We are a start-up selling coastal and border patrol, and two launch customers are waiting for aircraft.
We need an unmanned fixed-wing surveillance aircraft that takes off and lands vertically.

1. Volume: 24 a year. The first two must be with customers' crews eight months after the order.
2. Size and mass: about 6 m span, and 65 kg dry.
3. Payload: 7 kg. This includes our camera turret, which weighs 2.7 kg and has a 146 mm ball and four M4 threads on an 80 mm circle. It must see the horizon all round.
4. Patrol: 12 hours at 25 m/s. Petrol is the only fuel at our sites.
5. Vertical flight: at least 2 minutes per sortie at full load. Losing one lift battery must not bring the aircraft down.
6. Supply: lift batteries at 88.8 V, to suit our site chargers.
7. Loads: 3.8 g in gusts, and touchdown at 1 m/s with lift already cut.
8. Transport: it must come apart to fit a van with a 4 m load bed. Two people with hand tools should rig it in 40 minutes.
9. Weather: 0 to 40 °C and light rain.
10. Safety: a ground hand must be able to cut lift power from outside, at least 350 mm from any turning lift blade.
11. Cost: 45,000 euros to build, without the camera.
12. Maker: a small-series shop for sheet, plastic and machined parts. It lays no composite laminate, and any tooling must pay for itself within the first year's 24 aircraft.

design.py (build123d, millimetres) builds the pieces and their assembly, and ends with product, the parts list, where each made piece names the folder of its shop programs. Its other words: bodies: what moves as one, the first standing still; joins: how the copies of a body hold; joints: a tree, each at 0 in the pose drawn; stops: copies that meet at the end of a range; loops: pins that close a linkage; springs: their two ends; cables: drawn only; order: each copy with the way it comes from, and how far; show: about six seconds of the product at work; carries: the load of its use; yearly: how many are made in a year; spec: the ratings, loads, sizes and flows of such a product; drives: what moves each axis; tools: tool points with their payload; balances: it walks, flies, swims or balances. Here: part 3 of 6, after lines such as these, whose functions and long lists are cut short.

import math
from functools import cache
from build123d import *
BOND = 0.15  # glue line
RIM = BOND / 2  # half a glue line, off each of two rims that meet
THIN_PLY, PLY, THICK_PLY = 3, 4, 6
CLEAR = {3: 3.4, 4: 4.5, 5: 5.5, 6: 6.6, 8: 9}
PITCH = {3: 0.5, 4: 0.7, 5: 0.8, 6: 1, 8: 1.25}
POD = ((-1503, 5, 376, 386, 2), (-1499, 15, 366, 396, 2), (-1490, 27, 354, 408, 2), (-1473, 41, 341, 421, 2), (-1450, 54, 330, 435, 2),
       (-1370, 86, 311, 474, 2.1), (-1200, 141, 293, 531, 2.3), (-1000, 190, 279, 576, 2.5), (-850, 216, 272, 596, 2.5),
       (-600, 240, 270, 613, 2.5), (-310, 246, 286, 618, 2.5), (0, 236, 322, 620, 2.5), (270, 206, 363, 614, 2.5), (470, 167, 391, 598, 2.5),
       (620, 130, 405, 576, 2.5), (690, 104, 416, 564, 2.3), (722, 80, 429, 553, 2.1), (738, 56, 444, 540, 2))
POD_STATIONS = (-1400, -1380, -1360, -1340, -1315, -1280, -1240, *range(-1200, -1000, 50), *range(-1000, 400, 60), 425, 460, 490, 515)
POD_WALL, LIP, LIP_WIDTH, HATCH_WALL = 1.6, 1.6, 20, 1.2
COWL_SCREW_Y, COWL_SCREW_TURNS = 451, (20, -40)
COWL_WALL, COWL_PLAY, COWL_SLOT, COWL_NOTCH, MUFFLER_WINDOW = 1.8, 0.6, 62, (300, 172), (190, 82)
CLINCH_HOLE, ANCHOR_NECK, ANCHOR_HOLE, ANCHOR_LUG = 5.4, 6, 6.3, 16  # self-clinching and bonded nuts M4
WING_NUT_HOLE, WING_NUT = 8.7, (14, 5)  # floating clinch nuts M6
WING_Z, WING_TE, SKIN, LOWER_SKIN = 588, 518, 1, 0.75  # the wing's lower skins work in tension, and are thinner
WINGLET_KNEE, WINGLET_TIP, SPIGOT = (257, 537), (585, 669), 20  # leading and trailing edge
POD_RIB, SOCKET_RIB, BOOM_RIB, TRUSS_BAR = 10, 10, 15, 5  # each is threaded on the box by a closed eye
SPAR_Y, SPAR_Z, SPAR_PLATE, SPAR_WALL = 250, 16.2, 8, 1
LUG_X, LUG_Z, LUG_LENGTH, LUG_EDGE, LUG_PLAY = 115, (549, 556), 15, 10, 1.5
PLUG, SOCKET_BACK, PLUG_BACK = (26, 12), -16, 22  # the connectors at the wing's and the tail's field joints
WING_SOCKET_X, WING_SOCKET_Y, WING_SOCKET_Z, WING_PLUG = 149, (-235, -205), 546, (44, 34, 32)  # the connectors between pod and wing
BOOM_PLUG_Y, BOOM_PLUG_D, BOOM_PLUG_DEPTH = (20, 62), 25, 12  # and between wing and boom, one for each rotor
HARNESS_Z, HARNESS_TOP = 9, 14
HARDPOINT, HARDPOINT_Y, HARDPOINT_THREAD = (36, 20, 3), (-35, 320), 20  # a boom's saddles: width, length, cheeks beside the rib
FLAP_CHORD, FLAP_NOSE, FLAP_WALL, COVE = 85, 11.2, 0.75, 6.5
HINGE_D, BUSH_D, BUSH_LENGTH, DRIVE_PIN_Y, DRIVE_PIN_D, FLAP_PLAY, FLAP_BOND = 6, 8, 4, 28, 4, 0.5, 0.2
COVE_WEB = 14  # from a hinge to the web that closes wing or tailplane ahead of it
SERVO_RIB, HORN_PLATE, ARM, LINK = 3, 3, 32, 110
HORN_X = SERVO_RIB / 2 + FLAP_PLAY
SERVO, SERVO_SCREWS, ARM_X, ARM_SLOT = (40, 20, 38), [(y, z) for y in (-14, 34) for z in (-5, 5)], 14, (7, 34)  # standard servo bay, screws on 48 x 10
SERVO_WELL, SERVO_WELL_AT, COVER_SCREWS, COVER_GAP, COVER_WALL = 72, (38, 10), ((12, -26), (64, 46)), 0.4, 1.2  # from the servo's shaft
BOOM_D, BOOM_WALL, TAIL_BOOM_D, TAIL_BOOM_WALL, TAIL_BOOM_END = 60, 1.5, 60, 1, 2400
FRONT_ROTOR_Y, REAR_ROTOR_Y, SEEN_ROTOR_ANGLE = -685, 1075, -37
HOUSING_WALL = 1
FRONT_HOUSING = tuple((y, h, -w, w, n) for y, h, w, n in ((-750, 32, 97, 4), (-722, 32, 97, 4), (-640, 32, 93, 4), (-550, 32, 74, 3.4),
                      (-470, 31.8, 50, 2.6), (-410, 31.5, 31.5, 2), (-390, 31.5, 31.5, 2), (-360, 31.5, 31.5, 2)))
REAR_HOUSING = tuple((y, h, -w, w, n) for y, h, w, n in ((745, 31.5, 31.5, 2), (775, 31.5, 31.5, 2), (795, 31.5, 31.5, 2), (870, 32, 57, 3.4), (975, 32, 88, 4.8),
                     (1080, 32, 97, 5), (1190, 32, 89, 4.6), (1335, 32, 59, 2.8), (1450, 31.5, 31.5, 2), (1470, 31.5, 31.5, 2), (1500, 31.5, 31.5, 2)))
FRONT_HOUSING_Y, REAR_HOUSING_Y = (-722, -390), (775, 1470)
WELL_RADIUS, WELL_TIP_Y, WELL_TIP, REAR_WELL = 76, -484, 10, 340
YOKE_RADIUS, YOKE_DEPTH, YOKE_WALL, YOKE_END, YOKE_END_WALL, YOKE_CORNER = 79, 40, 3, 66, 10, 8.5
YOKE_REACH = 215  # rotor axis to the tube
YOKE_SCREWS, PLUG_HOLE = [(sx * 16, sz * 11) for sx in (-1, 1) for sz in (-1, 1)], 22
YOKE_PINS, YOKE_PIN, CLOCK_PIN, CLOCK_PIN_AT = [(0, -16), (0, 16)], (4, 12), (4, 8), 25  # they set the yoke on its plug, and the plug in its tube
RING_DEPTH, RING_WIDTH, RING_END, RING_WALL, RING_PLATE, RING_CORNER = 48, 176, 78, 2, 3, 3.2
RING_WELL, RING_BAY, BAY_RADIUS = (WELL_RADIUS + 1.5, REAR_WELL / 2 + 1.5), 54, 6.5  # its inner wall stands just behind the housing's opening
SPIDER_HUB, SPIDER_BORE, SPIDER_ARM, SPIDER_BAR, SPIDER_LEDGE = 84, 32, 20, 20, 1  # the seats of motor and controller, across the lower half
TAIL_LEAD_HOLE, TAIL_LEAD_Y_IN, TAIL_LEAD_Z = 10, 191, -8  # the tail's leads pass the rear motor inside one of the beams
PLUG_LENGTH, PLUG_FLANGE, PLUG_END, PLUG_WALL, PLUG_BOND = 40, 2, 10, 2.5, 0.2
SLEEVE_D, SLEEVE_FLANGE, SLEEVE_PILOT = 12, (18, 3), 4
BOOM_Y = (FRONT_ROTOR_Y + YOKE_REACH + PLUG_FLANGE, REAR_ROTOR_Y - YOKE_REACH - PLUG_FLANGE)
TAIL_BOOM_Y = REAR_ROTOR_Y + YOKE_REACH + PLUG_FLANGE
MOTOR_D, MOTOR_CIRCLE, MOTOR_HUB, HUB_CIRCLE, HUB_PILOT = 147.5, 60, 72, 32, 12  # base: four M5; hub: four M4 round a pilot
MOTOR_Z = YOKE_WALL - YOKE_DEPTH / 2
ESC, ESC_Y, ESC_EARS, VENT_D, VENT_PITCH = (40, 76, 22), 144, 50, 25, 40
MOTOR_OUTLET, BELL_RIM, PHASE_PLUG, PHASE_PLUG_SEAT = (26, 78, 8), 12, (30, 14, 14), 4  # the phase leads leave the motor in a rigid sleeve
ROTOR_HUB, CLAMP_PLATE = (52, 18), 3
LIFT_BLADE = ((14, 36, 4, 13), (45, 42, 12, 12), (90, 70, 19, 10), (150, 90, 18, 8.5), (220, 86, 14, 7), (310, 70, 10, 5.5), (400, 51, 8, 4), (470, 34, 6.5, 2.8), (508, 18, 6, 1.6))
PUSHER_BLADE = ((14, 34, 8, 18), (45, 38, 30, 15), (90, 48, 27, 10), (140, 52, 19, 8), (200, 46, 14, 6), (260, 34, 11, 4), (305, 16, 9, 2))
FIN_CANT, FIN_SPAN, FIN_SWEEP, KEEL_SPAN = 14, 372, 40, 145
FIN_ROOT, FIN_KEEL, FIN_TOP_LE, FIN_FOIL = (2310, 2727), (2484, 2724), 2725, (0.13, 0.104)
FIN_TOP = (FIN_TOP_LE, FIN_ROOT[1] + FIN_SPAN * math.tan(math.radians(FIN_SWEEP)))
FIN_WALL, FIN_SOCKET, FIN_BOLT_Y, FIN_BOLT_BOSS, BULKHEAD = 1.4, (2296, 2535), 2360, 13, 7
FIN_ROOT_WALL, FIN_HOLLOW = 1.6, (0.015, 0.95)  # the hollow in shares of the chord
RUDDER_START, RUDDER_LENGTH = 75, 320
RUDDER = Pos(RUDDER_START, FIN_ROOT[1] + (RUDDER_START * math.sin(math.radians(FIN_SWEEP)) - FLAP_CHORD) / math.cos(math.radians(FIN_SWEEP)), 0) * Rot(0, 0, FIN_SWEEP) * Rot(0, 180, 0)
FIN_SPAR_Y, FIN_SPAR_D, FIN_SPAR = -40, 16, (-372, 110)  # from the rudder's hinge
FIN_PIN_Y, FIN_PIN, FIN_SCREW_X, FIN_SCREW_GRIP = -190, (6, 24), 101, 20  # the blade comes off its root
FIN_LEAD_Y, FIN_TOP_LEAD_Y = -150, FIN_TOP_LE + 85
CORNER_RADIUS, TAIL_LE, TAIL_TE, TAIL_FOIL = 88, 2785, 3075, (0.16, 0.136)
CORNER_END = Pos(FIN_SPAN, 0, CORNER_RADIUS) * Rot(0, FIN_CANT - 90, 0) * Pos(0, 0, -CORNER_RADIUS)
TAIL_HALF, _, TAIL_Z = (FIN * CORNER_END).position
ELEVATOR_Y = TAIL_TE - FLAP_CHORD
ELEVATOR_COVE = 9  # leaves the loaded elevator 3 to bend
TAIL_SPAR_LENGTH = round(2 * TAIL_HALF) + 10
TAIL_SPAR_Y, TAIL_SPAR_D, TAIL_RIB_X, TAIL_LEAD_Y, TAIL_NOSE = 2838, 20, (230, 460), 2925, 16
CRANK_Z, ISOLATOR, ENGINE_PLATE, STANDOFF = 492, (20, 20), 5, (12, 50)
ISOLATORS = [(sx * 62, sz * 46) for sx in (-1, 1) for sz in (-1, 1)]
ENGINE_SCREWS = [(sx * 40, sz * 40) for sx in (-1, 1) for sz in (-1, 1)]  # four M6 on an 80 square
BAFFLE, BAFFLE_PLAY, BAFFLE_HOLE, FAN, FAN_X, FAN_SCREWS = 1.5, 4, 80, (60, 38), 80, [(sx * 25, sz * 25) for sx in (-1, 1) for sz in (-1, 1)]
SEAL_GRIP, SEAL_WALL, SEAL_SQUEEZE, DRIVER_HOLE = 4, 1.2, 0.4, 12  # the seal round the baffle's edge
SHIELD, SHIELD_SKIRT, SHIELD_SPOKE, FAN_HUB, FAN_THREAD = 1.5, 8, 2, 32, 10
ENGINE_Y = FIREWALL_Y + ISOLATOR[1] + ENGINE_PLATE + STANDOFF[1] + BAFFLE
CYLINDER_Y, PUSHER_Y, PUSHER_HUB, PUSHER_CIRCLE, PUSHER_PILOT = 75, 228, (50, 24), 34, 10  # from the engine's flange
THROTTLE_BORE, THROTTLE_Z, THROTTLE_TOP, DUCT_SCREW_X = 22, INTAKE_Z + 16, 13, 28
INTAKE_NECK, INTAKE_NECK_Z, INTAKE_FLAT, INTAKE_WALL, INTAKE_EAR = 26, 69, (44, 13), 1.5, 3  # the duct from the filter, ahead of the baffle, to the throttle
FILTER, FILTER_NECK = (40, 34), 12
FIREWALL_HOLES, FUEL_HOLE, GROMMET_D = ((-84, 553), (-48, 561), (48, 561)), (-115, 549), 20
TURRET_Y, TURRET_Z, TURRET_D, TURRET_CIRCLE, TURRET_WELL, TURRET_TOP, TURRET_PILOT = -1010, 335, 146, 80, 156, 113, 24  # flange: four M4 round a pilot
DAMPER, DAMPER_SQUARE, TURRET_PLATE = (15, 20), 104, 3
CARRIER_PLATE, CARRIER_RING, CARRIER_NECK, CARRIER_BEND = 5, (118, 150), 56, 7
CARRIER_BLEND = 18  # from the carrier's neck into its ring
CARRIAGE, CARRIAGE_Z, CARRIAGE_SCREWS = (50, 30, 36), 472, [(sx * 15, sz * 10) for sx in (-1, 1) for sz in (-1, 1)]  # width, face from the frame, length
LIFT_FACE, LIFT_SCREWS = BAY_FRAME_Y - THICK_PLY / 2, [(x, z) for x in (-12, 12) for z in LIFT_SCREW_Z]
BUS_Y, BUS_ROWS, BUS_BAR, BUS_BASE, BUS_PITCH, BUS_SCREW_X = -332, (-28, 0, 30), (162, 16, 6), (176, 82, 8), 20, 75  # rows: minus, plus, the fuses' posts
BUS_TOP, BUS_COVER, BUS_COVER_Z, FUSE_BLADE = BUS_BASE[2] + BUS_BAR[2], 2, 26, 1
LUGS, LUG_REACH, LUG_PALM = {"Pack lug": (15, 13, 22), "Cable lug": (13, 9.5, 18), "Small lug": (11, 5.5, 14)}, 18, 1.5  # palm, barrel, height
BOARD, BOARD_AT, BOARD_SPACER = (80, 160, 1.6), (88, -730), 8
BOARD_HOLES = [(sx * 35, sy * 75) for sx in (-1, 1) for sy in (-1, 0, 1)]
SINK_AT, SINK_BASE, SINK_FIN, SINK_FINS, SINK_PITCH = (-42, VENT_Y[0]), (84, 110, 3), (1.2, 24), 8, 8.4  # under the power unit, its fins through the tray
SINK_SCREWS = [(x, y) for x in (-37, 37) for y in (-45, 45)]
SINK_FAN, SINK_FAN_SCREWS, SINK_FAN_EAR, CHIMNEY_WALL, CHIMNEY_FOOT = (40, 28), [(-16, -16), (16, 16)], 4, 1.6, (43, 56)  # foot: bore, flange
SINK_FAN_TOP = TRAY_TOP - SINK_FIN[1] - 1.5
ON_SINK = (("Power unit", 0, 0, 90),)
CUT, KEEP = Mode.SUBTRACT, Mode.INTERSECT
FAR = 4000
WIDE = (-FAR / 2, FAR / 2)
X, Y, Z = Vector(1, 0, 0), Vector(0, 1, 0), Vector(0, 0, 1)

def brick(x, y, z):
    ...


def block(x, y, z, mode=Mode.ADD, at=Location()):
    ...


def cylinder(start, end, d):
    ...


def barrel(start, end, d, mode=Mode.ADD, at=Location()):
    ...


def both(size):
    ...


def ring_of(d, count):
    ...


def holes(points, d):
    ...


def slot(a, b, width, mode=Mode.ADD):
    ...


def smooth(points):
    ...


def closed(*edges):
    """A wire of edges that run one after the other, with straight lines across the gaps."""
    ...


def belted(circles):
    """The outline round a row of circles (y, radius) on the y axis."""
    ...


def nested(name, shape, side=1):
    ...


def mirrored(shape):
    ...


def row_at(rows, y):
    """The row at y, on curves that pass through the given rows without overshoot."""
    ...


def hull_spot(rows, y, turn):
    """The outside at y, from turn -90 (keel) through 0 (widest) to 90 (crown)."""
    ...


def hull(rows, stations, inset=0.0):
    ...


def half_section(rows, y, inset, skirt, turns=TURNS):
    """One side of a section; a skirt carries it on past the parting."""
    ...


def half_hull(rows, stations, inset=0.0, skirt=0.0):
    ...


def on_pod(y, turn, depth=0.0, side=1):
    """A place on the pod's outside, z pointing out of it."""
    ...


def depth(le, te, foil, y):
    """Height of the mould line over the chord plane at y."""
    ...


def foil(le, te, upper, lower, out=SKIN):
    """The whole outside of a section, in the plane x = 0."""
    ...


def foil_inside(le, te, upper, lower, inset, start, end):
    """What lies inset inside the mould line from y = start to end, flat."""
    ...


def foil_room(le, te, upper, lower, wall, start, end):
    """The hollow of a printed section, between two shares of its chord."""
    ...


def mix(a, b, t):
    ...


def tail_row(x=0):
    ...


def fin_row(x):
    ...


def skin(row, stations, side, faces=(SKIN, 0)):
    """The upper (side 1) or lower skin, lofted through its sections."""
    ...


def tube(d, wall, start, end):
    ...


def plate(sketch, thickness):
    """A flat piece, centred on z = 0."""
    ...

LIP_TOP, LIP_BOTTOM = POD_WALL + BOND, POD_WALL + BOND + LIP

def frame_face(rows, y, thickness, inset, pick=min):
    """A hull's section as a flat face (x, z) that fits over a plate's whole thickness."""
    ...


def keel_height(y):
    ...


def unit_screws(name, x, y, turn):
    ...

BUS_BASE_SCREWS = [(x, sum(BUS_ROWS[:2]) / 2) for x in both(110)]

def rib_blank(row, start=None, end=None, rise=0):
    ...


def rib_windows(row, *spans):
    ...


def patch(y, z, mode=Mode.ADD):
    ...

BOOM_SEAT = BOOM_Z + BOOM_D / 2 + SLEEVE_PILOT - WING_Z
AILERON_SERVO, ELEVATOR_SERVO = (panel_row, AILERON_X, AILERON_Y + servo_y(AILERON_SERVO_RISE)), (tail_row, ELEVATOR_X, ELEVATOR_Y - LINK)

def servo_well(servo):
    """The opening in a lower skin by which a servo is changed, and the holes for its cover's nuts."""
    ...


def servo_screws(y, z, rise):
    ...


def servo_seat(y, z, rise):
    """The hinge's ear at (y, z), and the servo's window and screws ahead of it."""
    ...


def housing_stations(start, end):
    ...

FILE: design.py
@cache
def housing_body(front, inset=0.0, skirt=0.0):
    """Half a housing as a solid, running on past its open ends."""
    if not front:
        return half_hull(REAR_HOUSING, housing_stations(REAR_HOUSING_Y[0] - 15, REAR_HOUSING_Y[1] + 15), inset, skirt)
    nose = FRONT_HOUSING_Y[0]
    with BuildPart() as body:
        add(half_hull(FRONT_HOUSING, housing_stations(nose, FRONT_HOUSING_Y[1] + 15), inset, skirt))
        quarter = Face(half_section(FRONT_HOUSING, nose, inset, skirt)) & brick(both(200), (nose - 1, nose + 1), (0, 200))
        revolve(quarter.faces(), Axis((0, nose, 0), (1, 0, 0)), 180)
    return body.part


def well(front):
    """The opening over a motor, seen from above."""
    if front:
        return belted([(FRONT_ROTOR_Y, WELL_RADIUS), (WELL_TIP_Y, WELL_TIP)])
    with BuildSketch() as oval:
        with Locations((0, REAR_ROTOR_Y)):
            Ellipse(WELL_RADIUS, REAR_WELL / 2)
    return oval.face()


def housing_holes(front):
    """Holes of a lower half (y, z, diameter): for the motor's screws, and the controller's cooling air."""
    y = FRONT_ROTOR_Y if front else REAR_ROTOR_Y
    return [(y + a, b, 11) for a, b in ring_of(MOTOR_CIRCLE, 4)] + [(y + (1 if front else -1) * (ESC_Y + s), 0, VENT_D) for s in both(VENT_PITCH)]


@cache
def housing_shell(front):
    with BuildPart() as housing:
        add(housing_body(front))
        block((RIM, 60), (-FAR, FRONT_HOUSING_Y[1]) if front else REAR_HOUSING_Y, both(300), KEEP)
        add(housing_body(front, HOUSING_WALL, 8), mode=CUT)
    return housing.part


@cache
def make_housing(front, upper):
    with BuildPart() as housing:
        add(housing_shell(front))
        if upper:
            extrude(Rot(0, 90, 0) * well(front), amount=50, dir=(1, 0, 0), mode=CUT)
        else:
            add([cylinder((10, y, z), (50, y, z), d) for y, z, d in housing_holes(front)], mode=CUT)
    return housing.part


def yoke_outline(inset=0.0):
    """The front yoke seen from above; a yoke's y runs from the motor toward the wing."""
    corner = YOKE_CORNER + YOKE_WALL - inset
    x, y, r = YOKE_END / 2 - YOKE_CORNER - YOKE_WALL, YOKE_REACH - YOKE_CORNER - YOKE_WALL - (YOKE_END_WALL - YOKE_WALL) * bool(inset), YOKE_RADIUS - inset
    turn = math.atan2(y, x) - math.acos((r - corner) / math.hypot(x, y))
    on = lambda cx, cy, radius, a, sx=1: Vector(sx * (cx + radius * math.cos(a)), cy + radius * math.sin(a))
    tip = lambda sx: Edge.make_three_point_arc(*[on(x, y, corner, a, sx) for a in (turn, turn / 2 + math.pi / 4, math.pi / 2)][::sx])
    return Face(closed(Edge.make_three_point_arc(on(0, 0, r, turn, -1), (0, -r), on(0, 0, r, turn)), tip(1), tip(-1)))


ESC_SCREWS = [(x, ESC_Y - 10) for x in both(ESC_EARS)]
YOKE_VENTS = [(0, ESC_Y + s) for s in both(VENT_PITCH)] + [(x, 0) for x in both(116)] + ring_of(116, 4) + [(0, -58)]
# Holes in a yoke's end: place, diameter, depth
YOKE_END_HOLES = [(p, CLEAR[5], YOKE_END_WALL + 2) for p in YOKE_SCREWS] + [(p, YOKE_PIN[0] + 0.1, YOKE_PIN[1] / 2 + 1) for p in YOKE_PINS] + [((0, 0), PLUG_HOLE, YOKE_END_WALL + 2)]


def yoke_end_holes(*ways):
    for way in ways:
        for (x, z), d, deep in YOKE_END_HOLES:
            barrel((x, way * YOKE_REACH, z), (x, way * (YOKE_REACH - deep), z), d, CUT)


def seat_holes():
    """For the screws of motor and controller."""
    for points, d in ((ring_of(MOTOR_CIRCLE, 4), CLEAR[5]), (ESC_SCREWS, 3)):
        for x, y in points:
            barrel((x, y, MOTOR_Z), (x, y, -RING_DEPTH), d, CUT)


@cache
def make_front_yoke():
    with BuildPart() as yoke:
        extrude(yoke_outline(), amount=YOKE_DEPTH / 2, both=True, dir=(0, 0, 1))
        extrude(Pos(0, 0, MOTOR_Z) * yoke_outline(YOKE_WALL), amount=YOKE_DEPTH, dir=(0, 0, 1), mode=CUT)
        for x, y in YOKE_VENTS:
            barrel((x, y, 0), (x, y, -YOKE_DEPTH), VENT_D, CUT)
        seat_holes()
        yoke_end_holes(1)
    return yoke.part


RING_RISE = (RING_WIDTH - RING_END) / 2
RING_RADIUS = (YOKE_REACH**2 + RING_RISE**2) / (2 * RING_RISE)


@cache
def ring_outline(inset=0.0, end_inset=0.0):
    with BuildSketch() as lens:
        Rectangle(RING_WIDTH + 2, 2 * (YOKE_REACH - end_inset))
        for x in both(2 * RING_RADIUS - RING_WIDTH):
            with Locations((x, 0)):
                Circle(RING_RADIUS - inset, mode=KEEP)
    return lens.face()


@cache
def ring_well(out=0.0):
    """The opening between the beams: an oval, and a bay to each end wall."""
    with BuildSketch() as opening:
        Ellipse(*(half + out for half in RING_WELL))
        RectangleRounded(RING_BAY + 2 * out, 2 * (YOKE_REACH - YOKE_END_WALL + out * BAY_RADIUS), BAY_RADIUS)
    return opening.face()


@cache
def ring_cells():
    """The hollows of both beams."""
    with BuildSketch() as cells:
        add(ring_outline(RING_WALL, YOKE_END_WALL))
        add(ring_well(RING_WALL), mode=CUT)
        fillet(cells.vertices().filter_by(lambda v: abs(v.Y) > 1), RING_CORNER)
    return cells.faces()

@cache
def spider_windows():
    with BuildSketch() as openings:
        Ellipse(*(half - SPIDER_LEDGE for half in RING_WELL))
        with Locations((0, ESC_SCREWS[0][1])):
            Rectangle(RING_WIDTH, SPIDER_BAR, mode=CUT)
        for way in (1, -1):
            patch(both(RING_BAY - 2 * SPIDER_LEDGE), sorted(way * y for y in (ESC_Y + SPIDER_BAR / 2, YOKE_REACH - YOKE_END_WALL - BAY_RADIUS - SPIDER_LEDGE)))
        Circle(SPIDER_HUB / 2, mode=CUT)
        for turn in (45, -45):
            Rectangle(RING_WIDTH + 40, SPIDER_ARM, rotation=turn, mode=CUT)
        fillet([v for v in openings.vertices() if abs(v.Y) > 1], BAY_RADIUS)
        Circle(SPIDER_BORE / 2)
    return openings.faces()


@cache
def make_ring_half(lower):  # its open side is up, at z = 0
    half = RING_DEPTH / 2
    with BuildPart() as ring:
        extrude(ring_outline(), amount=half, dir=-Z)
        extrude(ring_cells(), amount=half - RING_PLATE, dir=-Z, mode=CUT)
        extrude(ring_well(), amount=-MOTOR_Z if lower else half, dir=-Z, mode=CUT)
        yoke_end_holes(1, -1)
        if lower:
            extrude(spider_windows(), amount=half, dir=-Z, mode=CUT)
            seat_holes()
            for y in both(2 * TAIL_LEAD_Y_IN):  # they vent the beams too
                barrel((-RING_WIDTH, y, TAIL_LEAD_Z), (RING_WIDTH, y, TAIL_LEAD_Z), TAIL_LEAD_HOLE, CUT)
    return ring.part


def plug_profile(d, wall):
    """Radius and length from the flange's face: outside, then inside."""
    seat = d / 2 - wall - PLUG_BOND
    return ([(d / 2, 0), (d / 2, PLUG_FLANGE), (seat, PLUG_FLANGE), (seat, PLUG_LENGTH - 1), (seat - 0.6, PLUG_LENGTH)],
            [(seat - PLUG_WALL, PLUG_LENGTH), (seat - PLUG_WALL, PLUG_END), (PLUG_HOLE / 2, PLUG_END), (PLUG_HOLE / 2, 0)])


def turned(points):
    with BuildSketch(Plane.XZ) as section:
        Polygon(*points, align=None)
    revolve(section.sketch, Axis.Z)


def clock_ways(wall):
    """Where a plug has holes for its tube's pin; the tail booms are turned to suit the fins, one to each side."""
    return [Vector(0, -1, 0).rotate(Axis.Z, turn) for turn in ((0,) if wall == BOOM_WALL else both(2 * (90 - FIN_CANT)))]


@cache
def make_boom_plug(d, wall):
    with BuildPart() as plug:
        outside, inside = plug_profile(d, wall)
        turned(outside + inside)
        for (x, y), size in [(p, 5) for p in YOKE_SCREWS] + [(p, YOKE_PIN[0]) for p in YOKE_PINS]:
            barrel((x, y, 0), (x, y, PLUG_END), size, CUT)
        for way in clock_ways(wall):
            barrel((0, 0, CLOCK_PIN_AT), way * d + (0, 0, CLOCK_PIN_AT), CLOCK_PIN[0], CUT)
    return plug.part


CLOCK_PIN_Y = [y + way * (CLOCK_PIN_AT - PLUG_FLANGE) for y, way in ((BOOM_Y[0], 1), (BOOM_Y[1], -1), (TAIL_BOOM_Y, 1))]
SLEEVE_LENGTH = BOOM_D + SLEEVE_PILOT + SLEEVE_FLANGE[1]
SLEEVE_PROFILE = [(SLEEVE_FLANGE[0] / 2, 0), (SLEEVE_FLANGE[0] / 2, SLEEVE_FLANGE[1]), (SLEEVE_D / 2 - 0.05, SLEEVE_FLANGE[1]), (SLEEVE_D / 2 - 0.05, SLEEVE_LENGTH - 0.5), (SLEEVE_D / 2 - 0.5, SLEEVE_LENGTH)]
SLEEVE_BORE = 8.5


@cache
def make_crush_sleeve():
    with BuildPart() as sleeve:
        turned(SLEEVE_PROFILE + [(SLEEVE_BORE / 2, SLEEVE_LENGTH), (SLEEVE_BORE / 2, 0)])
    return sleeve.part


@cache
def make_lift_boom():
    with BuildPart() as boom:
        add(Plane.ZX * tube(BOOM_D, BOOM_WALL, *BOOM_Y))
        for y in HARDPOINT_Y:
            barrel((0, y, -BOOM_D), (0, y, BOOM_D), SLEEVE_D, CUT)
        for y, d in [(y, BOOM_PLUG_D) for y in BOOM_PLUG_Y] + [(y, CLOCK_PIN[0] + 0.1) for y in CLOCK_PIN_Y[:2]]:
            barrel((0, y, 0), (0, y, BOOM_D), d, CUT)
    return boom.part


@cache
def make_tail_boom():
    with BuildPart() as boom:
        add(Plane.ZX * tube(TAIL_BOOM_D, TAIL_BOOM_WALL, TAIL_BOOM_Y, TAIL_BOOM_END))
        barrel((0, FIN_BOLT_Y, -TAIL_BOOM_D), (0, FIN_BOLT_Y, TAIL_BOOM_D), CLEAR[5], CUT)
        barrel((0, CLOCK_PIN_Y[2], 0), (0, CLOCK_PIN_Y[2], TAIL_BOOM_D), CLOCK_PIN[0] + 0.1, CUT)
    return boom.part


def connector_window(y):
    block(both(PLUG[0] + 2 * BOND), (y - BULKHEAD - 1, y + BULKHEAD + 1), both(PLUG[1] + 2 * BOND), CUT)


@cache
def make_tail_boom_end():  # carries the tail's socket, and keeps the cross bolt from crushing the tube
    d, start = TAIL_BOOM_D - 2 * (TAIL_BOOM_WALL + BOND), FIN_BOLT_Y - 15
    with BuildPart() as end:
        barrel((0, start, 0), (0, TAIL_BOOM_END, 0), d)
        chamfer(end.faces().sort_by(Axis.Y)[0].edges(), 0.8)
        with BuildPart(mode=CUT):
            barrel((0, start, 0), (0, TAIL_BOOM_END - BULKHEAD, 0), d - 4)
            barrel((0, FIN_BOLT_Y, -d), (0, FIN_BOLT_Y, d), FIN_BOLT_BOSS, CUT)
        barrel((0, FIN_BOLT_Y, -d), (0, FIN_BOLT_Y, d), CLEAR[5], CUT)
        connector_window(TAIL_BOOM_END)
    return end.part


def clamp_plate(d, pilot, points, screw):
    with BuildSketch() as disc:
        Circle(d / 2)
        holes([(0, 0)], pilot)
        holes(points, CLEAR[screw])
    return plate(disc.sketch, CLAMP_PLATE)


@cache
def make_rotor_clamp():
    return clamp_plate(ROTOR_HUB[0] - 4, HUB_PILOT, ring_of(HUB_CIRCLE, 4), 4)


@cache
def make_pusher_clamp():
    return clamp_plate(PUSHER_HUB[0], PUSHER_PILOT, ring_of(PUSHER_CIRCLE, 6), 5)


# ---- Tail

@cache
def fin_body(wall=0.0):
    if wall:
        return Solid.make_loft([Pos(x, 0, 0) * foil_room(*fin_row(x), wall, *FIN_HOLLOW) for x in (3 - KEEL_SPAN, 0, FIN_SPAN - 3)], True)
    return Solid.make_loft([Pos(x, 0, 0) * foil(*fin_row(x)) for x in (-KEEL_SPAN, 0, FIN_SPAN)], True)


FIN_JOINT = SERVO_RIB / 2  # along the rudder's hinge
SOCKET_RADIUS = TAIL_BOOM_D / 2 + 2.2


def socket_body(points):
    return Solid.revolve(Face(Wire.make_polygon([(r, y, 0) for r, y in points])), 360, Axis.Y).rotate(Axis.Y, 20)


@cache
def fin_root_shape():
    start, end = FIN_SOCKET
    with BuildPart() as room:
        add(fin_body(FIN_ROOT_WALL))
        block((FIN_JOINT + 7, FAR), WIDE, WIDE, KEEP, RUDDER)
        block((FIN_SCREW_X - 9, FIN_SPAR[1] + 3), (FIN_SPAR_Y - 14, FIN_SPAR_Y + 14), WIDE, CUT, RUDDER)
    with BuildPart() as root:
        add(fin_body())
        block((FIN_JOINT + 0.1, FAR), WIDE, WIDE, KEEP, RUDDER)
        add(room.part, mode=CUT)
        add(socket_body([(0, start), (SOCKET_RADIUS - 1, start), (SOCKET_RADIUS, start + 4), (SOCKET_RADIUS, TAIL_BOOM_END + 5), (25, TAIL_BOOM_END + 65), (11, end), (0, end)]))
        barrel((0, FIN_BOLT_Y, -SOCKET_RADIUS - 0.5), (0, FIN_BOLT_Y, SOCKET_RADIUS + 0.5), FIN_BOLT_BOSS)
        bore = TAIL_BOOM_D / 2 + 0.15
        add(socket_body([(0, start - 1), (bore + 1, start - 1), (bore, start + 1), (bore, TAIL_BOOM_END), (0, TAIL_BOOM_END)]), mode=CUT)
        add(socket_body([(0, TAIL_BOOM_END + BULKHEAD), (bore - 3, TAIL_BOOM_END + BULKHEAD), (23, TAIL_BOOM_END + 65), (9, end), (9, end + 1), (0, end + 1)]), mode=CUT)
        connector_window(TAIL_BOOM_END)
        barrel((0, FIN_BOLT_Y, -40), (0, FIN_BOLT_Y, 40), CLEAR[5], CUT)
        barrel((0, FIN_SPAR_Y, 0), (FIN_SPAR[1] + 1, FIN_SPAR_Y, 0), FIN_SPAR_D + 0.3, CUT, RUDDER)
        for low, high, d in ((-30, 30, CLEAR[4]), (FIN_SCREW_GRIP / 2, 30, 8), (-30, -FIN_SCREW_GRIP / 2, 11.5)):  # screw through the spar, with head and nut sunk
            barrel((FIN_SCREW_X, FIN_SPAR_Y, low), (FIN_SCREW_X, FIN_SPAR_Y, high), d, CUT, RUDDER)
        barrel((0, FIN_PIN_Y, 0), (FIN_PIN[1], FIN_PIN_Y, 0), FIN_PIN[0] + 0.3, CUT, RUDDER)
        barrel((0, FIN_LEAD_Y, 0), (12, FIN_LEAD_Y, 0), 10, CUT, RUDDER)
        block((0, 12), (-LINK - 19, -LINK + 39), both(23), CUT, RUDDER)  # servo
        block((0, ARM_X + ARM_SLOT[0] / 2), (-LINK - ARM_SLOT[1] / 2, -LINK + ARM_SLOT[1] / 2), (-40, 0), CUT, RUDDER)
        block((0, HORN_X + HORN_PLATE + 1), (-9, 200), WIDE, CUT, RUDDER)  # horn
    return root.part


RUDDER_TOP = -HORN_X - RUDDER_LENGTH - FLAP_PLAY
FIN_WEB = 6


@cache
def fin_shape():
    with BuildPart() as room:
        add(fin_body(FIN_WALL))
        block((-FAR, FIN_JOINT - FIN_WEB), (-FAR, -FLAP_NOSE - 3), WIDE, KEEP, RUDDER)
        barrel((-FIN_PIN[1] / 2 - 3, FIN_PIN_Y, 0), (0, FIN_PIN_Y, 0), 2 * FIN_PIN[0], CUT, RUDDER)
    with BuildPart() as bay:
        block((RUDDER_TOP, 10), (-COVE, 200), WIDE)
        barrel((RUDDER_TOP, 0, 0), (10, 0, 0), 2 * FLAP_NOSE + 1.6)
        with BuildSketch(Plane.YZ):
            slot((-22, 0), (0, 0), 15)
        extrude(amount=SERVO_RIB / 2, both=True, mode=CUT)
    with BuildPart() as fin:
        add(fin_body())
        block((-FAR, FIN_JOINT), WIDE, WIDE, KEEP, RUDDER)
        add(room.part, mode=CUT)
        add(RUDDER * bay.part, mode=CUT)
        barrel((RUDDER_TOP - BUSH_LENGTH - 1, 0, 0), (5, 0, 0), BUSH_D + 0.1, CUT, RUDDER)
        barrel((FIN_SPAR[0], FIN_SPAR_Y, 0), (5, FIN_SPAR_Y, 0), FIN_SPAR_D + 0.3, CUT, RUDDER)
        barrel((-FIN_PIN[1] / 2, FIN_PIN_Y, 0), (5, FIN_PIN_Y, 0), FIN_PIN[0] + 0.2, CUT, RUDDER)
        barrel((-10, FIN_LEAD_Y, 0), (5, FIN_LEAD_Y, 0), 10, CUT, RUDDER)
        barrel((FIN_SPAN - 10, FIN_TOP_LEAD_Y, 0), (FIN_SPAN + 1, FIN_TOP_LEAD_Y, 0), 16, CUT)
        block((-10, 5), (-LINK - 10.2, -LINK + 30.2), both(SERVO[1] + 0.4), CUT, RUDDER)
        for y, z in servo_screws(0, 0, 0):
            barrel((-10, y, z), (5, y, z), 2.2, CUT, RUDDER)
    return fin.part


@cache
def make_fin_root(hand):
    return nested("fin root", fin_root_shape(), hand)


@cache
def make_fin(hand):
    return nested("fin", fin_shape(), hand)


@cache
def make_fin_spar():
    with BuildPart() as spar:
        add(tube(FIN_SPAR_D, SPAR_WALL, *FIN_SPAR))
        barrel((0, -FIN_SPAR_D, FIN_SCREW_X), (0, FIN_SPAR_D, FIN_SCREW_X), CLEAR[4], CUT)
    return spar.part


@cache
def make_tail_corner(hand):
    arc = CORNER_RADIUS * math.radians(90 - FIN_CANT)
    place = lambda t: Pos(FIN_SPAN, 0, CORNER_RADIUS) * Rot(0, (FIN_CANT - 90) * t, 0) * Pos(0, 0, -CORNER_RADIUS)
    ease = lambda root, top, end, t: end - (end - top) * (1 - t) ** ((top - root) / FIN_SPAN * arc / (end - top))
    row = lambda t: (*(ease(*edge, t) for edge in zip(FIN_ROOT, FIN_TOP, (TAIL_LE, TAIL_TE))), *[mix(FIN_FOIL, TAIL_FOIL, t)] * 2)
    with BuildPart() as corner:
        add(Solid.make_loft([place(k / 10) * foil(*row(k / 10)) for k in range(11)]))
        extrude(CORNER_END * Face(Plane.YZ.offset(-1) * foil_inside(*tail_row(), BOND, TAIL_LE + 6, ELEVATOR_Y - 14)), amount=SPIGOT + 1, dir=Plane(CORNER_END).x_dir)
        add(Solid.make_loft([place(t) * foil_room(*row(t), FIN_WALL, *FIN_HOLLOW) for t in (0.08 + 0.14 * k for k in range(7))]), mode=CUT)
        barrel((FIN_SPAR[0] - 1, FIN_SPAR_Y, 0), (-300, FIN_SPAR_Y, 0), FIN_SPAR_D + 0.3, CUT, RUDDER)
        barrel((FIN_SPAN - 1, FIN_TOP_LEAD_Y, 0), (FIN_SPAN + 14, FIN_TOP_LEAD_Y, 0), 16, CUT)
        barrel((-6, TAIL_SPAR_Y, 0), (SPIGOT + 1, TAIL_SPAR_Y, 0), TAIL_SPAR_D + 0.3, CUT, CORNER_END)
        barrel((-BUSH_LENGTH - 1, ELEVATOR_Y, 0), (1, ELEVATOR_Y, 0), BUSH_D + 0.1, CUT, CORNER_END)
        with BuildSketch(Plane(CORNER_END * Plane.YZ.offset(-14).location)):
            slot((TAIL_SPAR_Y + 26, 0), (TAIL_LEAD_Y + 25, 0), 18)
        extrude(amount=SPIGOT + 15, mode=CUT)
    return corner.part if hand > 0 else mirrored(corner.part)


TAIL_SKIN_END = TAIL_HALF - 0.2


@cache
def make_tail_skin(side):
    with BuildPart() as piece:
        add(skin(tail_row, both(2 * TAIL_SKIN_END), side))
        block(WIDE, (0, ELEVATOR_Y - ELEVATOR_COVE), WIDE, KEEP)
        if side < 0:
            servo_well(ELEVATOR_SERVO)
    return piece.part


@cache
def make_tail_spar():
    return tube(TAIL_SPAR_D, SPAR_WALL, *both(TAIL_SPAR_LENGTH))


TAIL_WEB_Y = ELEVATOR_Y - COVE_WEB
TAIL_WEB_LENGTH = round(TAIL_HALF - SPIGOT - 4)


@cache
def make_tail_web():  # closes the tailplane ahead of the elevator
    with BuildSketch() as web:
        Rectangle(TAIL_WEB_LENGTH, 2 * (depth(*tail_row()[:3], TAIL_WEB_Y) - RIM))
    return plate(web.sketch, THIN_PLY)


def tail_nose_profile():
    return Face(foil_inside(*tail_row(), BOND, TAIL_LE + 2, TAIL_LE + TAIL_NOSE))


@cache
def make_tail_nose_strip():  # backs the seam of the tailplane's skins
    with BuildPart() as strip:
        extrude(Plane.YZ * tail_nose_profile(), amount=TAIL_WEB_LENGTH, dir=(1, 0, 0))
    return strip.part


@cache
def make_tail_rib():
    with BuildSketch() as rib:
        rib_blank(tail_row(), TAIL_LE + TAIL_NOSE + BOND, TAIL_WEB_Y - THIN_PLY - BOND)
        holes([(TAIL_SPAR_Y, 0)], TAIL_SPAR_D + 0.2)
        rib_windows(tail_row(), (2862, 2955))
    return plate(rib.sketch, PLY)


@cache
def make_elevator_servo_rib():
    with BuildSketch() as rib:
        rib_blank(tail_row(), end=TAIL_WEB_Y)
        holes([(TAIL_SPAR_Y, 0)], TAIL_SPAR_D + 0.2)
        servo_seat(ELEVATOR_Y, 0, 0)
        holes([(2940, 0)], 12)
    return plate(rib.sketch, SERVO_RIB)


# ---- Engine mount, turret mount and electrics

@cache
def make_engine_plate():
    with BuildSketch() as piece:
        RectangleRounded(144, 112, 10)
        holes(ISOLATORS + ENGINE_SCREWS, CLEAR[6])
        holes([(0, 0)], 84)
    return plate(piece.sketch, ENGINE_PLATE)


def baffle_face(inset):
    return Pos(0, -CRANK_Z) * frame_face(POD, ENGINE_Y - BAFFLE / 2, BAFFLE, inset)


@cache
def make_baffle():  # parts the cowl, so that the scoops' air reaches the cylinders only through the fans
    with BuildSketch() as piece:
        add(baffle_face(BAFFLE_PLAY))
        holes([(0, 0)], BAFFLE_HOLE)
        holes(ENGINE_SCREWS, CLEAR[6])
        holes(ISOLATORS, DRIVER_HOLE)
        holes([(0, INTAKE_NECK_Z)], INTAKE_NECK + 0.4)
        holes([(x, z - CRANK_Z) for x, z in FIREWALL_HOLES], GROMMET_D)
        for x in both(2 * FAN_X):
            holes([(x, 0)], FAN[0] - 3)
            holes([(x + a, b) for a, b in FAN_SCREWS], CLEAR[4])
    return plate(piece.sketch, BAFFLE)


@cache
def make_fan_shield():  # shades a fan's frame and hub from cylinder and muffler
    with BuildSketch() as shield:
        with Locations((0, SHIELD_SKIRT / 2)):
            RectangleRounded(FAN[0], FAN[0] + SHIELD_SKIRT, 4)
        with BuildSketch(mode=CUT):
            Circle(FAN[0] / 2 - 1.5)
            Circle(FAN_HUB / 2, mode=CUT)
            for turn in (45, -45):
                Rectangle(FAN[0], SHIELD_SPOKE, rotation=turn, mode=CUT)
        holes(FAN_SCREWS[::3], CLEAR[4])
    return plate(shield.sketch, SHIELD)


INTAKE_FLOOR, INTAKE_MOUTH = THROTTLE_Z + THROTTLE_TOP, -BAFFLE - FILTER_NECK


def intake_body(inset):
    (width, height), middle = INTAKE_FLAT, INTAKE_FLOOR + INTAKE_FLAT[1] / 2
    with BuildPart() as body:
        barrel((0, INTAKE_MOUTH - inset, INTAKE_NECK_Z), (0, 4, INTAKE_NECK_Z), INTAKE_NECK - 2 * inset)
        with BuildSketch(Plane.XZ.offset(-4)):
            with Locations((0, INTAKE_NECK_Z)):
                Circle(INTAKE_NECK / 2 - inset)
        with BuildSketch(Plane.XZ.offset(-40)):
            with Locations((0, middle)):
                Ellipse(width / 2 - inset, height / 2 - inset)
        loft()
        with BuildSketch(Plane.XY.offset(INTAKE_FLOOR + inset)):
            with Locations((0, 40 - 2 * INTAKE_WALL + inset)):
                RectangleRounded(width - 2 * inset, CYLINDER_Y + THROTTLE_BORE / 2 + 3 * INTAKE_WALL - 40 - 2 * inset + 2, 6 - inset, align=(Align.CENTER, Align.MIN))
        extrude(amount=height - 2 * inset)
    return body.part


@cache
def make_intake_duct():  # brings filtered air from ahead of the baffle to the throttle
    ears = [(x, CYLINDER_Y) for x in both(2 * DUCT_SCREW_X)]
    with BuildPart() as duct:
        add(intake_body(0))
        with BuildSketch(Plane.XY.offset(INTAKE_FLOOR)):
            slot(*ears, 11)
            holes(ears, CLEAR[4])
        extrude(amount=INTAKE_EAR)
        add(intake_body(INTAKE_WALL), mode=CUT)
        barrel((0, CYLINDER_Y, INTAKE_FLOOR), (0, CYLINDER_Y, INTAKE_FLOOR + INTAKE_EAR), THROTTLE_BORE, CUT)
    return duct.part


STANDOFF_THREAD = 15


def tapped_spacer(d, length, screw, thread):
    with BuildPart() as piece:
        core = (screw - PITCH[screw]) / 2
        turned([(d / 2 - 0.5, 0), (d / 2, 0.5), (d / 2, length - 0.5), (d / 2 - 0.5, length), (core, length), (core, 0)])
        for z in (0, length - thread):
            barrel((0, 0, z), (0, 0, z + thread), screw, CUT)
    return piece.part


@cache
def make_engine_standoff():
    return tapped_spacer(*STANDOFF, 6, STANDOFF_THREAD)


@cache
def sink_profile():
    width, _, base = SINK_BASE
    with BuildSketch() as profile:
        Rectangle(width, base, align=(Align.CENTER, Align.MIN))
        with GridLocations(SINK_PITCH, 0, SINK_FINS, 1):
            Rectangle(*SINK_FIN, align=(Align.CENTER, Align.MAX))
    return profile.face()


SINK_HOLES = [(y, x) for x, y in SINK_SCREWS + unit_screws(*ON_SINK[0])]


@cache
def make_heat_sink():  # its fins run along x; with the fan's 6 litres a second it sheds 40 W at 30 K
    with BuildPart() as sink:
        extrude(Plane.YZ * sink_profile(), amount=SINK_BASE[1] / 2, both=True, dir=X)
        for x, y in SINK_HOLES:
            barrel((x, y, 0), (x, y, SINK_BASE[2]), CLEAR[3], CUT)
    return sink.part


@cache
def make_fan_chimney():  # bonded on the belly round the inlet's grille; its deck keeps the fan's air between the fins
    (bore, foot), wall, at, pocket = CHIMNEY_FOOT, CHIMNEY_WALL, Pos(*SINK_AT, 0), SINK_FAN[0] + 0.6
    seat, belly = SINK_FAN_TOP - SINK_FAN[1], lambda inset: hull(POD, POD_STATIONS, inset)
    with BuildPart() as chimney:
        barrel((0, 0, 0), (0, 0, keel_height(SINK_AT[1]) + 12), foot, at=at)
        add(belly(LIP_BOTTOM), mode=CUT)
        barrel((0, 0, 0), (0, 0, seat), bore + 2 * wall, at=at)
        add(belly(LIP_TOP), mode=KEEP)
        block(both(pocket + 2 * wall), both(pocket + 2 * wall), (seat - 8, SINK_FAN_TOP), at=at)
        block(both(SINK_FINS * SINK_PITCH - 6), both(SINK_BASE[1] - 20), (SINK_FAN_TOP - wall, SINK_FAN_TOP), at=at)
        block(both(pocket), both(pocket), (seat, SINK_FAN_TOP), CUT, at)
        barrel((0, 0, 0), (0, 0, seat - 8), bore, CUT, at)
        barrel((0, 0, 0), (0, 0, seat), SINK_FAN[0] - 3, CUT, at)
        block(both(8), (-pocket, 0), (SINK_FAN_TOP - 14, SINK_FAN_TOP - wall), CUT, at)  # for the fan's lead
        for x, y in SINK_FAN_SCREWS:
            barrel((x, y, seat - 7.5), (x, y, seat), 2.3, CUT, at)
    return chimney.part


DAMPERS = [(x, y) for x in both(DAMPER_SQUARE) for y in both(DAMPER_SQUARE)]
CARRIER_Z = TURRET_TOP - DAMPER[1] - CARRIER_PLATE  # its underside, over the turret's middle
CARRIER_BACK, CARRIER_SCREW_Z = LIFT_FACE - CARRIAGE[1] - TURRET_Y, CARRIAGE_Z - TURRET_Z - CARRIER_Z
CARRIER_HEIGHT = CARRIER_SCREW_Z + CARRIAGE[2] / 2


@cache
def make_turret_plate():
    with BuildSketch() as piece:
        for x, y in DAMPERS[:2]:
            slot((x, y), (-x, -y), 22)
        Circle(TURRET_CIRCLE / 2 - 8)
        holes(DAMPERS + ring_of(TURRET_CIRCLE, 4), CLEAR[4])
        holes([(0, 0)], TURRET_PILOT + 0.4)
    return plate(piece.sketch, TURRET_PLATE)


@cache
def carrier_ring():
    """The carrier's level part, as far as its bend."""
    with BuildSketch() as ring:
        Circle(CARRIER_RING[1] / 2)
        for x, y in DAMPERS[:2]:
            slot((x, y), (-x, -y), DAMPER[0] + 5)
        fillet([v for v in ring.vertices() if abs(math.hypot(v.X, v.Y) - CARRIER_RING[1] / 2) < 0.01], 3)
        patch(both(CARRIER_NECK), (0, CARRIER_BACK - CARRIER_PLATE - CARRIER_BEND))
        fillet(ring.vertices().filter_by(lambda v: abs(abs(v.X) - CARRIER_NECK / 2) < 0.01).group_by(Axis.Y)[0], CARRIER_BLEND)
        holes([(0, 0)], CARRIER_RING[0])
        holes(DAMPERS, CLEAR[4])
    return ring.face()


@cache
def make_turret_carrier():  # a ring round the turret's base that bears its dampers, bent up to the lift's carriage
    middle = CARRIER_PLATE / 2
    with BuildPart() as carrier:
        extrude(carrier_ring(), amount=CARRIER_PLATE, dir=Z)
        with BuildSketch(Plane.YZ):
            with BuildLine():
                FilletPolyline((CARRIER_RING[1] / 2, middle), (CARRIER_BACK - middle, middle), (CARRIER_BACK - middle, CARRIER_HEIGHT), radius=CARRIER_BEND + middle)
            trace(line_width=CARRIER_PLATE)
        extrude(amount=CARRIER_NECK / 2, both=True)
        for x, z in CARRIAGE_SCREWS:
            barrel((x, CARRIER_BACK - CARRIER_PLATE, CARRIER_SCREW_Z + z), (x, CARRIER_BACK, CARRIER_SCREW_Z + z), CLEAR[4], CUT)
    return carrier.part


BUS_TERMINALS = [(k * BUS_PITCH, 0) for k in range(-3, 4)]
BUS_SCREWS = [(x, 0) for x in both(2 * BUS_SCREW_X)]
FUSE_PLACES, FEED_PLACES = (-2, -1, 1, 2), (-3, 3)  # terminals of the plus bar
COVER_POSTS = [(x, BUS_ROWS[2] + 2) for x in both(2 * BUS_SCREW_X + 6)]


@cache
def make_bus_bar():
    with BuildSketch() as bar:
        RectangleRounded(*BUS_BAR[:2], 2)
        holes(BUS_TERMINALS, 6)
        holes(BUS_SCREWS, CLEAR[4])
    return plate(bar.sketch, BUS_BAR[2])


@cache
def make_bus_base():
    middle = sum(BUS_ROWS[:2]) / 2
    with BuildPart() as base:
        with BuildSketch():
            RectangleRounded(*BUS_BASE[:2], 4)
        extrude(amount=BUS_BASE[2])
        block(both(BUS_BAR[0]), (middle - 1.5, middle + 1.5), (BUS_BASE[2], BUS_COVER_Z - 1))  # barrier between the poles
        for y in BUS_ROWS[:2]:
            block(both(6 * BUS_PITCH + 10), (y - 5, y + 5), (3, BUS_BASE[2]), CUT)
            for x, _ in BUS_SCREWS:
                barrel((x, y, 1.5), (x, y, BUS_BASE[2]), 5, CUT)
        for (x, y), top, d in [((k * BUS_PITCH, BUS_ROWS[2]), BUS_TOP, 6) for k in FUSE_PLACES] + [(p, BUS_COVER_Z, 4) for p in COVER_POSTS]:
            barrel((x, y, 1), (x, y, top), 2 * d + 3)
            barrel((x, y, top - 2 * d), (x, y, top), d + 1, CUT)
        for x, y in BUS_BASE_SCREWS:
            barrel((x, y, 0), (x, y, BUS_BASE[2] - 1), 5, CUT)
    return base.part


@cache
def make_bus_cover():  # only the lugs' sleeved barrels stand outside it
    front, rear = BUS_ROWS[0] - 11, BUS_ROWS[2] + 11
    with BuildPart() as cover:
        block(both(BUS_BASE[0]), (front, rear), (BUS_BASE[2] + 0.5, BUS_COVER_Z + BUS_COVER))
        block(both(BUS_BASE[0] - 2 * BUS_COVER), WIDE, (0, BUS_COVER_Z), CUT)
        with BuildSketch():
            for k in FEED_PLACES:
                slot((k * BUS_PITCH, LUG_REACH), (k * BUS_PITCH, rear), LUGS["Pack lug"][1] + 2)
            with Locations(*COVER_POSTS):
                Circle(CLEAR[4] / 2)
        extrude(amount=2 * BUS_COVER_Z, mode=CUT)
    return cover.part


@cache
def make_servo_board():
    with BuildPart() as board:
        with BuildSketch():
            Rectangle(*BOARD[:2])
            holes(BOARD_HOLES, 3.2)
        extrude(amount=BOARD[2])
    return board.part


# ---- Bought parts

CAP_HEAD = {3: (5.5, 2.5), 4: (7, 3), 5: (8.5, 4), 6: (10, 5), 8: (13, 6)}  # ISO 4762: head, key
BUTTON_HEAD = {4: (7.6, 2.2, 2.5), 5: (9.5, 2.75, 3)}  # ISO 7380: head, height, key
LOCK_NUT = {3: (5.5, 2.4, 4), 4: (7, 3.8, 5), 5: (8, 4.7, 6.2)}  # ISO 10511: flats, hexagon, height


def hexagon(flats, start, length, mode=Mode.ADD):
    with BuildSketch(Plane.XY.offset(start)) as section:
        RegularPolygon(flats / 2, 6, major_radius=False)
    extrude(section.sketch, amount=length, mode=mode)


@cache
def make_screw(d, length, button=False):
    head, high, key = BUTTON_HEAD[d] if button else (CAP_HEAD[d][0], d, CAP_HEAD[d][1])
    top = [(head / 2, 0.15 * high), (0.42 * head, 0.6 * high), (0.23 * head, high)] if button else [(head / 2, 0.9 * d), (head / 2 - 0.1 * d, d)]
    with BuildPart() as screw:
        turned([(0, -length), (0.39 * d, -length), (d / 2, 0.12 * d - length), (d / 2, 0), (head / 2, 0), *top, (0, high)])
        hexagon(key, 0.45 * high, high, CUT)
    return screw.part


@cache
def make_tapping_screw():
    with BuildPart() as screw:
        turned([(0, -9.5), (0.3, -9.5), (1.45, -7.2), (1.45, 0), (2.75, 0), (2.75, 1.4), (1.8, 2.4), (0, 2.4)])
        for size in ((2.8, 0.6), (0.6, 2.8)):
            block(both(size[0]), both(size[1]), (1.1, 3), CUT)
    return screw.part


@cache
def make_lock_nut(d):
    flats, body, high = LOCK_NUT[d]
    with BuildPart() as nut:
        hexagon(flats, 0, body)
        barrel((0, 0, 0), (0, 0, high), flats - 0.5)
        barrel((0, 0, 0), (0, 0, high), d, CUT)
    return nut.part


@cache
def make_clinch_nut():
    with BuildPart() as nut:
        turned([(2, -0.9), (CLINCH_HOLE / 2, -0.9), (CLINCH_HOLE / 2, 0), (3.95, 0), (3.95, 2), (2, 2)])
    return nut.part


@cache
def make_wing_nut():
    with BuildPart() as nut:
        turned([(3, -0.9), (WING_NUT_HOLE / 2, -0.9), (WING_NUT_HOLE / 2, 0), (WING_NUT[0] / 2, 0), (WING_NUT[0] / 2, WING_NUT[1]), (3, WING_NUT[1])])
    return nut.part


@cache
def make_washer():
    return tube(12, 2.8, 0, 1.6)


@cache
def make_insert(d, length):
    return tube(d + 1, 0.5, -length, 0)


@cache
def make_dowel(d, length):
    with BuildPart() as pin:
        turned([(0, 0), (0.4 * d, 0), (d / 2, 0.1 * d), (d / 2, length - 0.1 * d), (0.4 * d, length), (0, length)])
    return pin.part


@cache
def make_bush():
    return tube(BUSH_D, (BUSH_D - HINGE_D - 0.08) / 2, *both(SERVO_RIB))


@cache
def make_bobbin(d, length, screw):
    with BuildPart() as bobbin:
        turned([(0, 0), (d / 2, 0), (d / 2, 2), (d / 2 - 1.5, length / 2), (d / 2, length - 2), (d / 2, length), (0, length)])
        for z in (0, length - 8.5):
            barrel((0, 0, z), (0, 0, z + 8.5), screw, CUT)
    return bobbin.part

@cache
def make_spacer():
    with BuildPart() as spacer:
        hexagon(5.5, 0, BOARD_SPACER)
        barrel((0, 0, 0), (0, 0, BOARD_SPACER), 3, CUT)
    return spacer.part


ANCHOR_BOND, ANCHOR_BODY, ANCHOR_BASE, ANCHOR_CROWN = 0.08, 7, (14, 1.5), 70
COWL_NECK, COVER_NECK = ANCHOR_BOND + POD_WALL + COWL_PLAY - 0.2, ANCHOR_BOND + SKIN + COVER_GAP


@cache
def make_anchor_nut(neck, lug=0):  # its neck passes the skin, and the cover is clamped on it
    (width, thick), crown = ANCHOR_BASE, ANCHOR_CROWN
    with BuildPart() as nut:
        with BuildSketch():
            with Locations((lug / 2, 0)):
                SlotOverall(width + lug, width) if lug else Circle(width / 2)
        extrude(amount=thick)
        if lug:  # rolled to lie in the pod's curve
            barrel((-width, 0, crown), (lug + width, 0, crown), 2 * crown, KEEP)
        barrel((0, 0, -neck), (0, 0, thick), ANCHOR_NECK)
        barrel((0, 0, thick), (0, 0, ANCHOR_BODY), 8)
        barrel((0, 0, -neck), (0, 0, ANCHOR_BODY), 4, CUT)
    return nut.part


def cowl_nut_at(turn, hand):
    """Inside the pod, with the lug forward."""
    seat, ahead = Plane(on_pod(COWL_SCREW_Y, turn, POD_WALL + ANCHOR_BOND, hand)), hull_spot(POD, COWL_SCREW_Y - 0.1, turn) - hull_spot(POD, COWL_SCREW_Y + 0.1, turn)
    return Location(Plane(seat.origin, (hand * ahead.X, ahead.Y, ahead.Z), -seat.z_dir))


@cache
def make_motor_stator():
    with BuildPart() as stator:
        turned([(11, 0), (40, 0), (40, 7), (25, 7), (25, BELL_RIM + 1), (46, BELL_RIM + 1), (46, 38), (20, 38), (20, 43.8), (7.55, 43.8), (7.55, 4), (11, 4)])
        block(both(MOTOR_OUTLET[0]), (30, MOTOR_OUTLET[1]), (0, MOTOR_OUTLET[2]))
        with BuildSketch(Plane.XY.offset(BELL_RIM + 1)):  # wound teeth
            with PolarLocations(55, 24):
                Rectangle(22, 10)
        extrude(amount=28)
        for x, y in ring_of(MOTOR_CIRCLE, 4):
            barrel((x, y, 0), (x, y, 7), 5, CUT)
    return stator.part


@cache
def make_motor_bell():
    r, pilot = MOTOR_D / 2, HUB_PILOT / 2 - 0.05
    with BuildPart() as bell:
        turned([(0, 1), (10, 1), (10, 3.9), (7.5, 3.9), (7.5, 44), (67, 44), (67, BELL_RIM), (r, BELL_RIM), (r, 48), (r - 2, 50), (22, 50), (22, MOTOR_HUB), (pilot, MOTOR_HUB), (pilot, MOTOR_HUB + 20), (0, MOTOR_HUB + 20)])
        with BuildSketch(Plane.XY.offset(44)) as spokes:
            Circle(65)
            Circle(29, mode=CUT)
            with PolarLocations(45, 6):
                Rectangle(50, 12, mode=CUT)
        extrude(amount=6, mode=CUT)
        for x, y in ring_of(HUB_CIRCLE, 4):
            barrel((x, y, MOTOR_HUB - 12), (x, y, MOTOR_HUB), 4, CUT)
    return bell.part


def blade_section(radius, chord, angle, thick):
    shares = [(k / 8) ** 2 for k in range(9)]
    side = lambda way: [Vector((0.42 - s) * chord, (0.12 * chord * s * (1 - s)) * min(radius / 150, 1) + way * (1.25 * thick * math.sqrt(s) * (1 - s) + 0.3 * s)) for s in shares]
    return Pos(radius, 0, 0) * Rot(angle, 0, 0) * (Plane.YZ * closed(smooth(side(1)), smooth(side(-1)[::-1])))


@cache
def make_propeller(rows, hub, pilot, circle, count, screw, hand=1):
    """It pulls toward +z when it turns anticlockwise (hand 1) or clockwise."""
    radii = [rows[0][0] + (rows[-1][0] - rows[0][0]) * k / 14 for k in range(15)]
    blade = Pos(0, 0, hub[1] / 2) * Solid.make_loft([blade_section(r, *row_at(tuple((*row, 0) for row in rows), r)[:3]) for r in radii])
    with BuildPart() as propeller:
        barrel((0, 0, 0), (0, 0, hub[1]), hub[0])
        add([blade, Rot(0, 0, 180) * blade])
        for (x, y), d in [((0, 0), pilot)] + [(p, CLEAR[screw]) for p in ring_of(circle, count)]:
            barrel((x, y, -1), (x, y, hub[1] + 1), d, CUT)
    return propeller.part if hand > 0 else mirrored(propeller.part)


def make_lift_rotor(hand):
    return make_propeller(LIFT_BLADE, ROTOR_HUB, HUB_PILOT, HUB_CIRCLE, 4, 4, hand)


def make_pusher():
    return make_propeller(PUSHER_BLADE, PUSHER_HUB, PUSHER_PILOT, PUSHER_CIRCLE, 6, 5)


ESC_ENDS = [ESC_Y + y for y in both(ESC[1])]
PHASE_PLUG_Y = ESC_ENDS[0] + PHASE_PLUG[1] / 2


def phase_pins(mode):
    for x, d in ((-9, 6), (0, 7), (9, 7)):  # the thin one keys it
        barrel((x, PHASE_PLUG_Y, 1), (x, PHASE_PLUG_Y, PHASE_PLUG_SEAT), d, mode)


@cache
def make_motor_controller():
    with BuildPart() as esc:
        block(both(ESC[0]), ESC_ENDS, (0, ESC[2] + 4))
        block(WIDE, (0, ESC_ENDS[0] + PHASE_PLUG[1] + 1), (PHASE_PLUG_SEAT, FAR), CUT)
        phase_pins(CUT)
        with BuildSketch():
            slot(*ESC_SCREWS, 9)
            holes(ESC_SCREWS, CLEAR[3])
        extrude(amount=3)
        for x in range(-15, 16, 6):
            block((x - 1.8, x + 1.8), (0, ESC_ENDS[1] - 10), (ESC[2] - 3, 40), CUT)
    return esc.part


@cache
def make_phase_plug():
    with BuildPart() as plug:
        block(both(PHASE_PLUG[0]), [PHASE_PLUG_Y + y for y in both(PHASE_PLUG[1])], (PHASE_PLUG_SEAT, PHASE_PLUG_SEAT + PHASE_PLUG[2]))
        phase_pins(Mode.ADD)
    return plug.part


SERVO_BASE = 12 - SERVO[2]


@cache
def make_servo_case():
    with BuildPart() as case:
        block((SERVO_BASE, 12), (-10, SERVO[0] - 10), both(SERVO[1]))
        block((SERVO_RIB / 2, SERVO_RIB / 2 + 2.5), (-17.5, 37.5), both(18))
        barrel((4, 0, 0), (12, 0, 0), 6.06, CUT)
        barrel((4, 0, 0), (7, 0, 0), 9, CUT)
        for y, z in SERVO_SCREWS:
            barrel((0, y, z), (5, y, z), CLEAR[3], CUT)
    return case.part


@cache
def make_servo_arm():
    with BuildPart() as arm:
        with BuildSketch(Plane.YZ.offset(ARM_X - 1.5)):
            slot((0, 0), (0, -ARM), 8)
            Circle(6)
            holes([(0, -ARM)], 3)
        extrude(amount=3)
        barrel((4.1, 0, 0), (ARM_X, 0, 0), 6)
        barrel((4.1, 0, 0), (6.9, 0, 0), 8.8)
    return arm.part


ROD_EYE, ROD_BALL = (HORN_X + HORN_PLATE, ARM_X - 1.5), 6.4


@cache
def make_pushrod():
    with BuildPart() as rod:
        barrel((0, 0, 0), (0, LINK, 0), 3)
        for y, way in ((0, 1), (LINK, -1)):
            barrel((0, y, 0), (0, y + 18 * way, 0), 3.8)
            barrel((-2, y, 0), (2, y, 0), 9)
            with Locations((0, y, 0)):
                Sphere(ROD_BALL / 2 + 0.03, rotation=(0, 90, 0), mode=CUT)
    return rod.part


@cache
def make_rod_end_ball():
    with BuildPart() as ball:
        Sphere(ROD_BALL / 2)
        Cylinder(2.3, ROD_EYE[1] - ROD_EYE[0])
        Hole(1.53)
    return ball.part


@cache
def make_grommet(wall):
    r = GROMMET_D / 2
    with BuildPart() as grommet:
        turned([(r - 2, -2), (r, -2), (r + 0.8, -0.5), (r + 0.8, 0), (r, 0), (r, wall), (r + 3, wall), (r + 3, wall + 2), (r - 2, wall + 2)])
    return grommet.part


DUCT_LINER, LEAD_LINER = 16, 8


@cache
def make_liner(hole, length):
    return tube(hole - 0.2, 0.6, 0, length)


def wing_nose(length, mode):
    with BuildSketch(Plane.XZ) as section:
        Trapezoid(WING_PLUG[0] - 6, WING_PLUG[2] - 8, 80)
    extrude(section.sketch, amount=-length, mode=mode)


@cache
def make_wing_socket():  # its mouth is at the origin and faces -y
    width, length, top = WING_PLUG[0], WING_SOCKET_Y[1] - WING_SOCKET_Y[0], WING_Z - WING_SOCKET_Z
    with BuildPart() as socket:
        block(both(width), (0, length), (-WING_PLUG[2] / 2, top + HARNESS_TOP))
        block(both(2 * (WING_SOCKET_X - LUG_X - BOND) - POD_RIB), (0, length), (top - HARNESS_Z, top + HARNESS_TOP))
        wing_nose(13, CUT)
    return socket.part


@cache
def make_wing_plug():
    with BuildPart() as plug:
        block(both(WING_PLUG[0]), (-WING_PLUG[1], 0), both(WING_PLUG[2]))
        wing_nose(12, Mode.ADD)
    return plug.part


def boom_nose(play, mode):
    with BuildSketch() as section:
        Circle(BOOM_PLUG_D / 2 - 2.5 + play)
        with Locations((0, BOOM_PLUG_D / 2 - 4.5 + play)):
            Rectangle(BOOM_PLUG_D, 5, align=(Align.CENTER, Align.MIN), mode=CUT)
    extrude(section.sketch, amount=12 + play, mode=mode)


@cache
def make_boom_socket():  # its mouth is at the origin
    with BuildPart() as socket:
        block(both(BOOM_PLUG_D), both(BOOM_PLUG_D), (0, HARNESS_TOP - BOOM_SEAT))
        boom_nose(0.3, CUT)
    return socket.part


@cache
def make_boom_connector():
    r = BOOM_PLUG_D / 2
    with BuildPart() as plug:
        turned([(0, -SLEEVE_PILOT - BOOM_PLUG_DEPTH), (r - 0.1, -SLEEVE_PILOT - BOOM_PLUG_DEPTH), (r - 0.1, -SLEEVE_PILOT), (r + 1.5, -SLEEVE_PILOT), (r + 1.5, -2.5), (r - 0.5, -2.5), (r - 0.5, 0), (0, 0)])
        boom_nose(0, Mode.ADD)
    return plug.part


@cache
def make_field_socket():
    with BuildPart() as socket:
        block((SOCKET_BACK, 0), both(PLUG[0]), both(PLUG[1]))
        with BuildSketch(Plane.YZ):
            Trapezoid(20.4, 7.4, 80)
        extrude(amount=-8, mode=CUT)
    return socket.part


@cache
def make_field_plug():
    with BuildPart() as plug:
        block((1, PLUG_BACK), both(PLUG[0]), both(PLUG[1]))
        with BuildSketch(Plane.YZ.offset(1)):
            Trapezoid(20, 7, 80)
        extrude(amount=-8)
    return plug.part
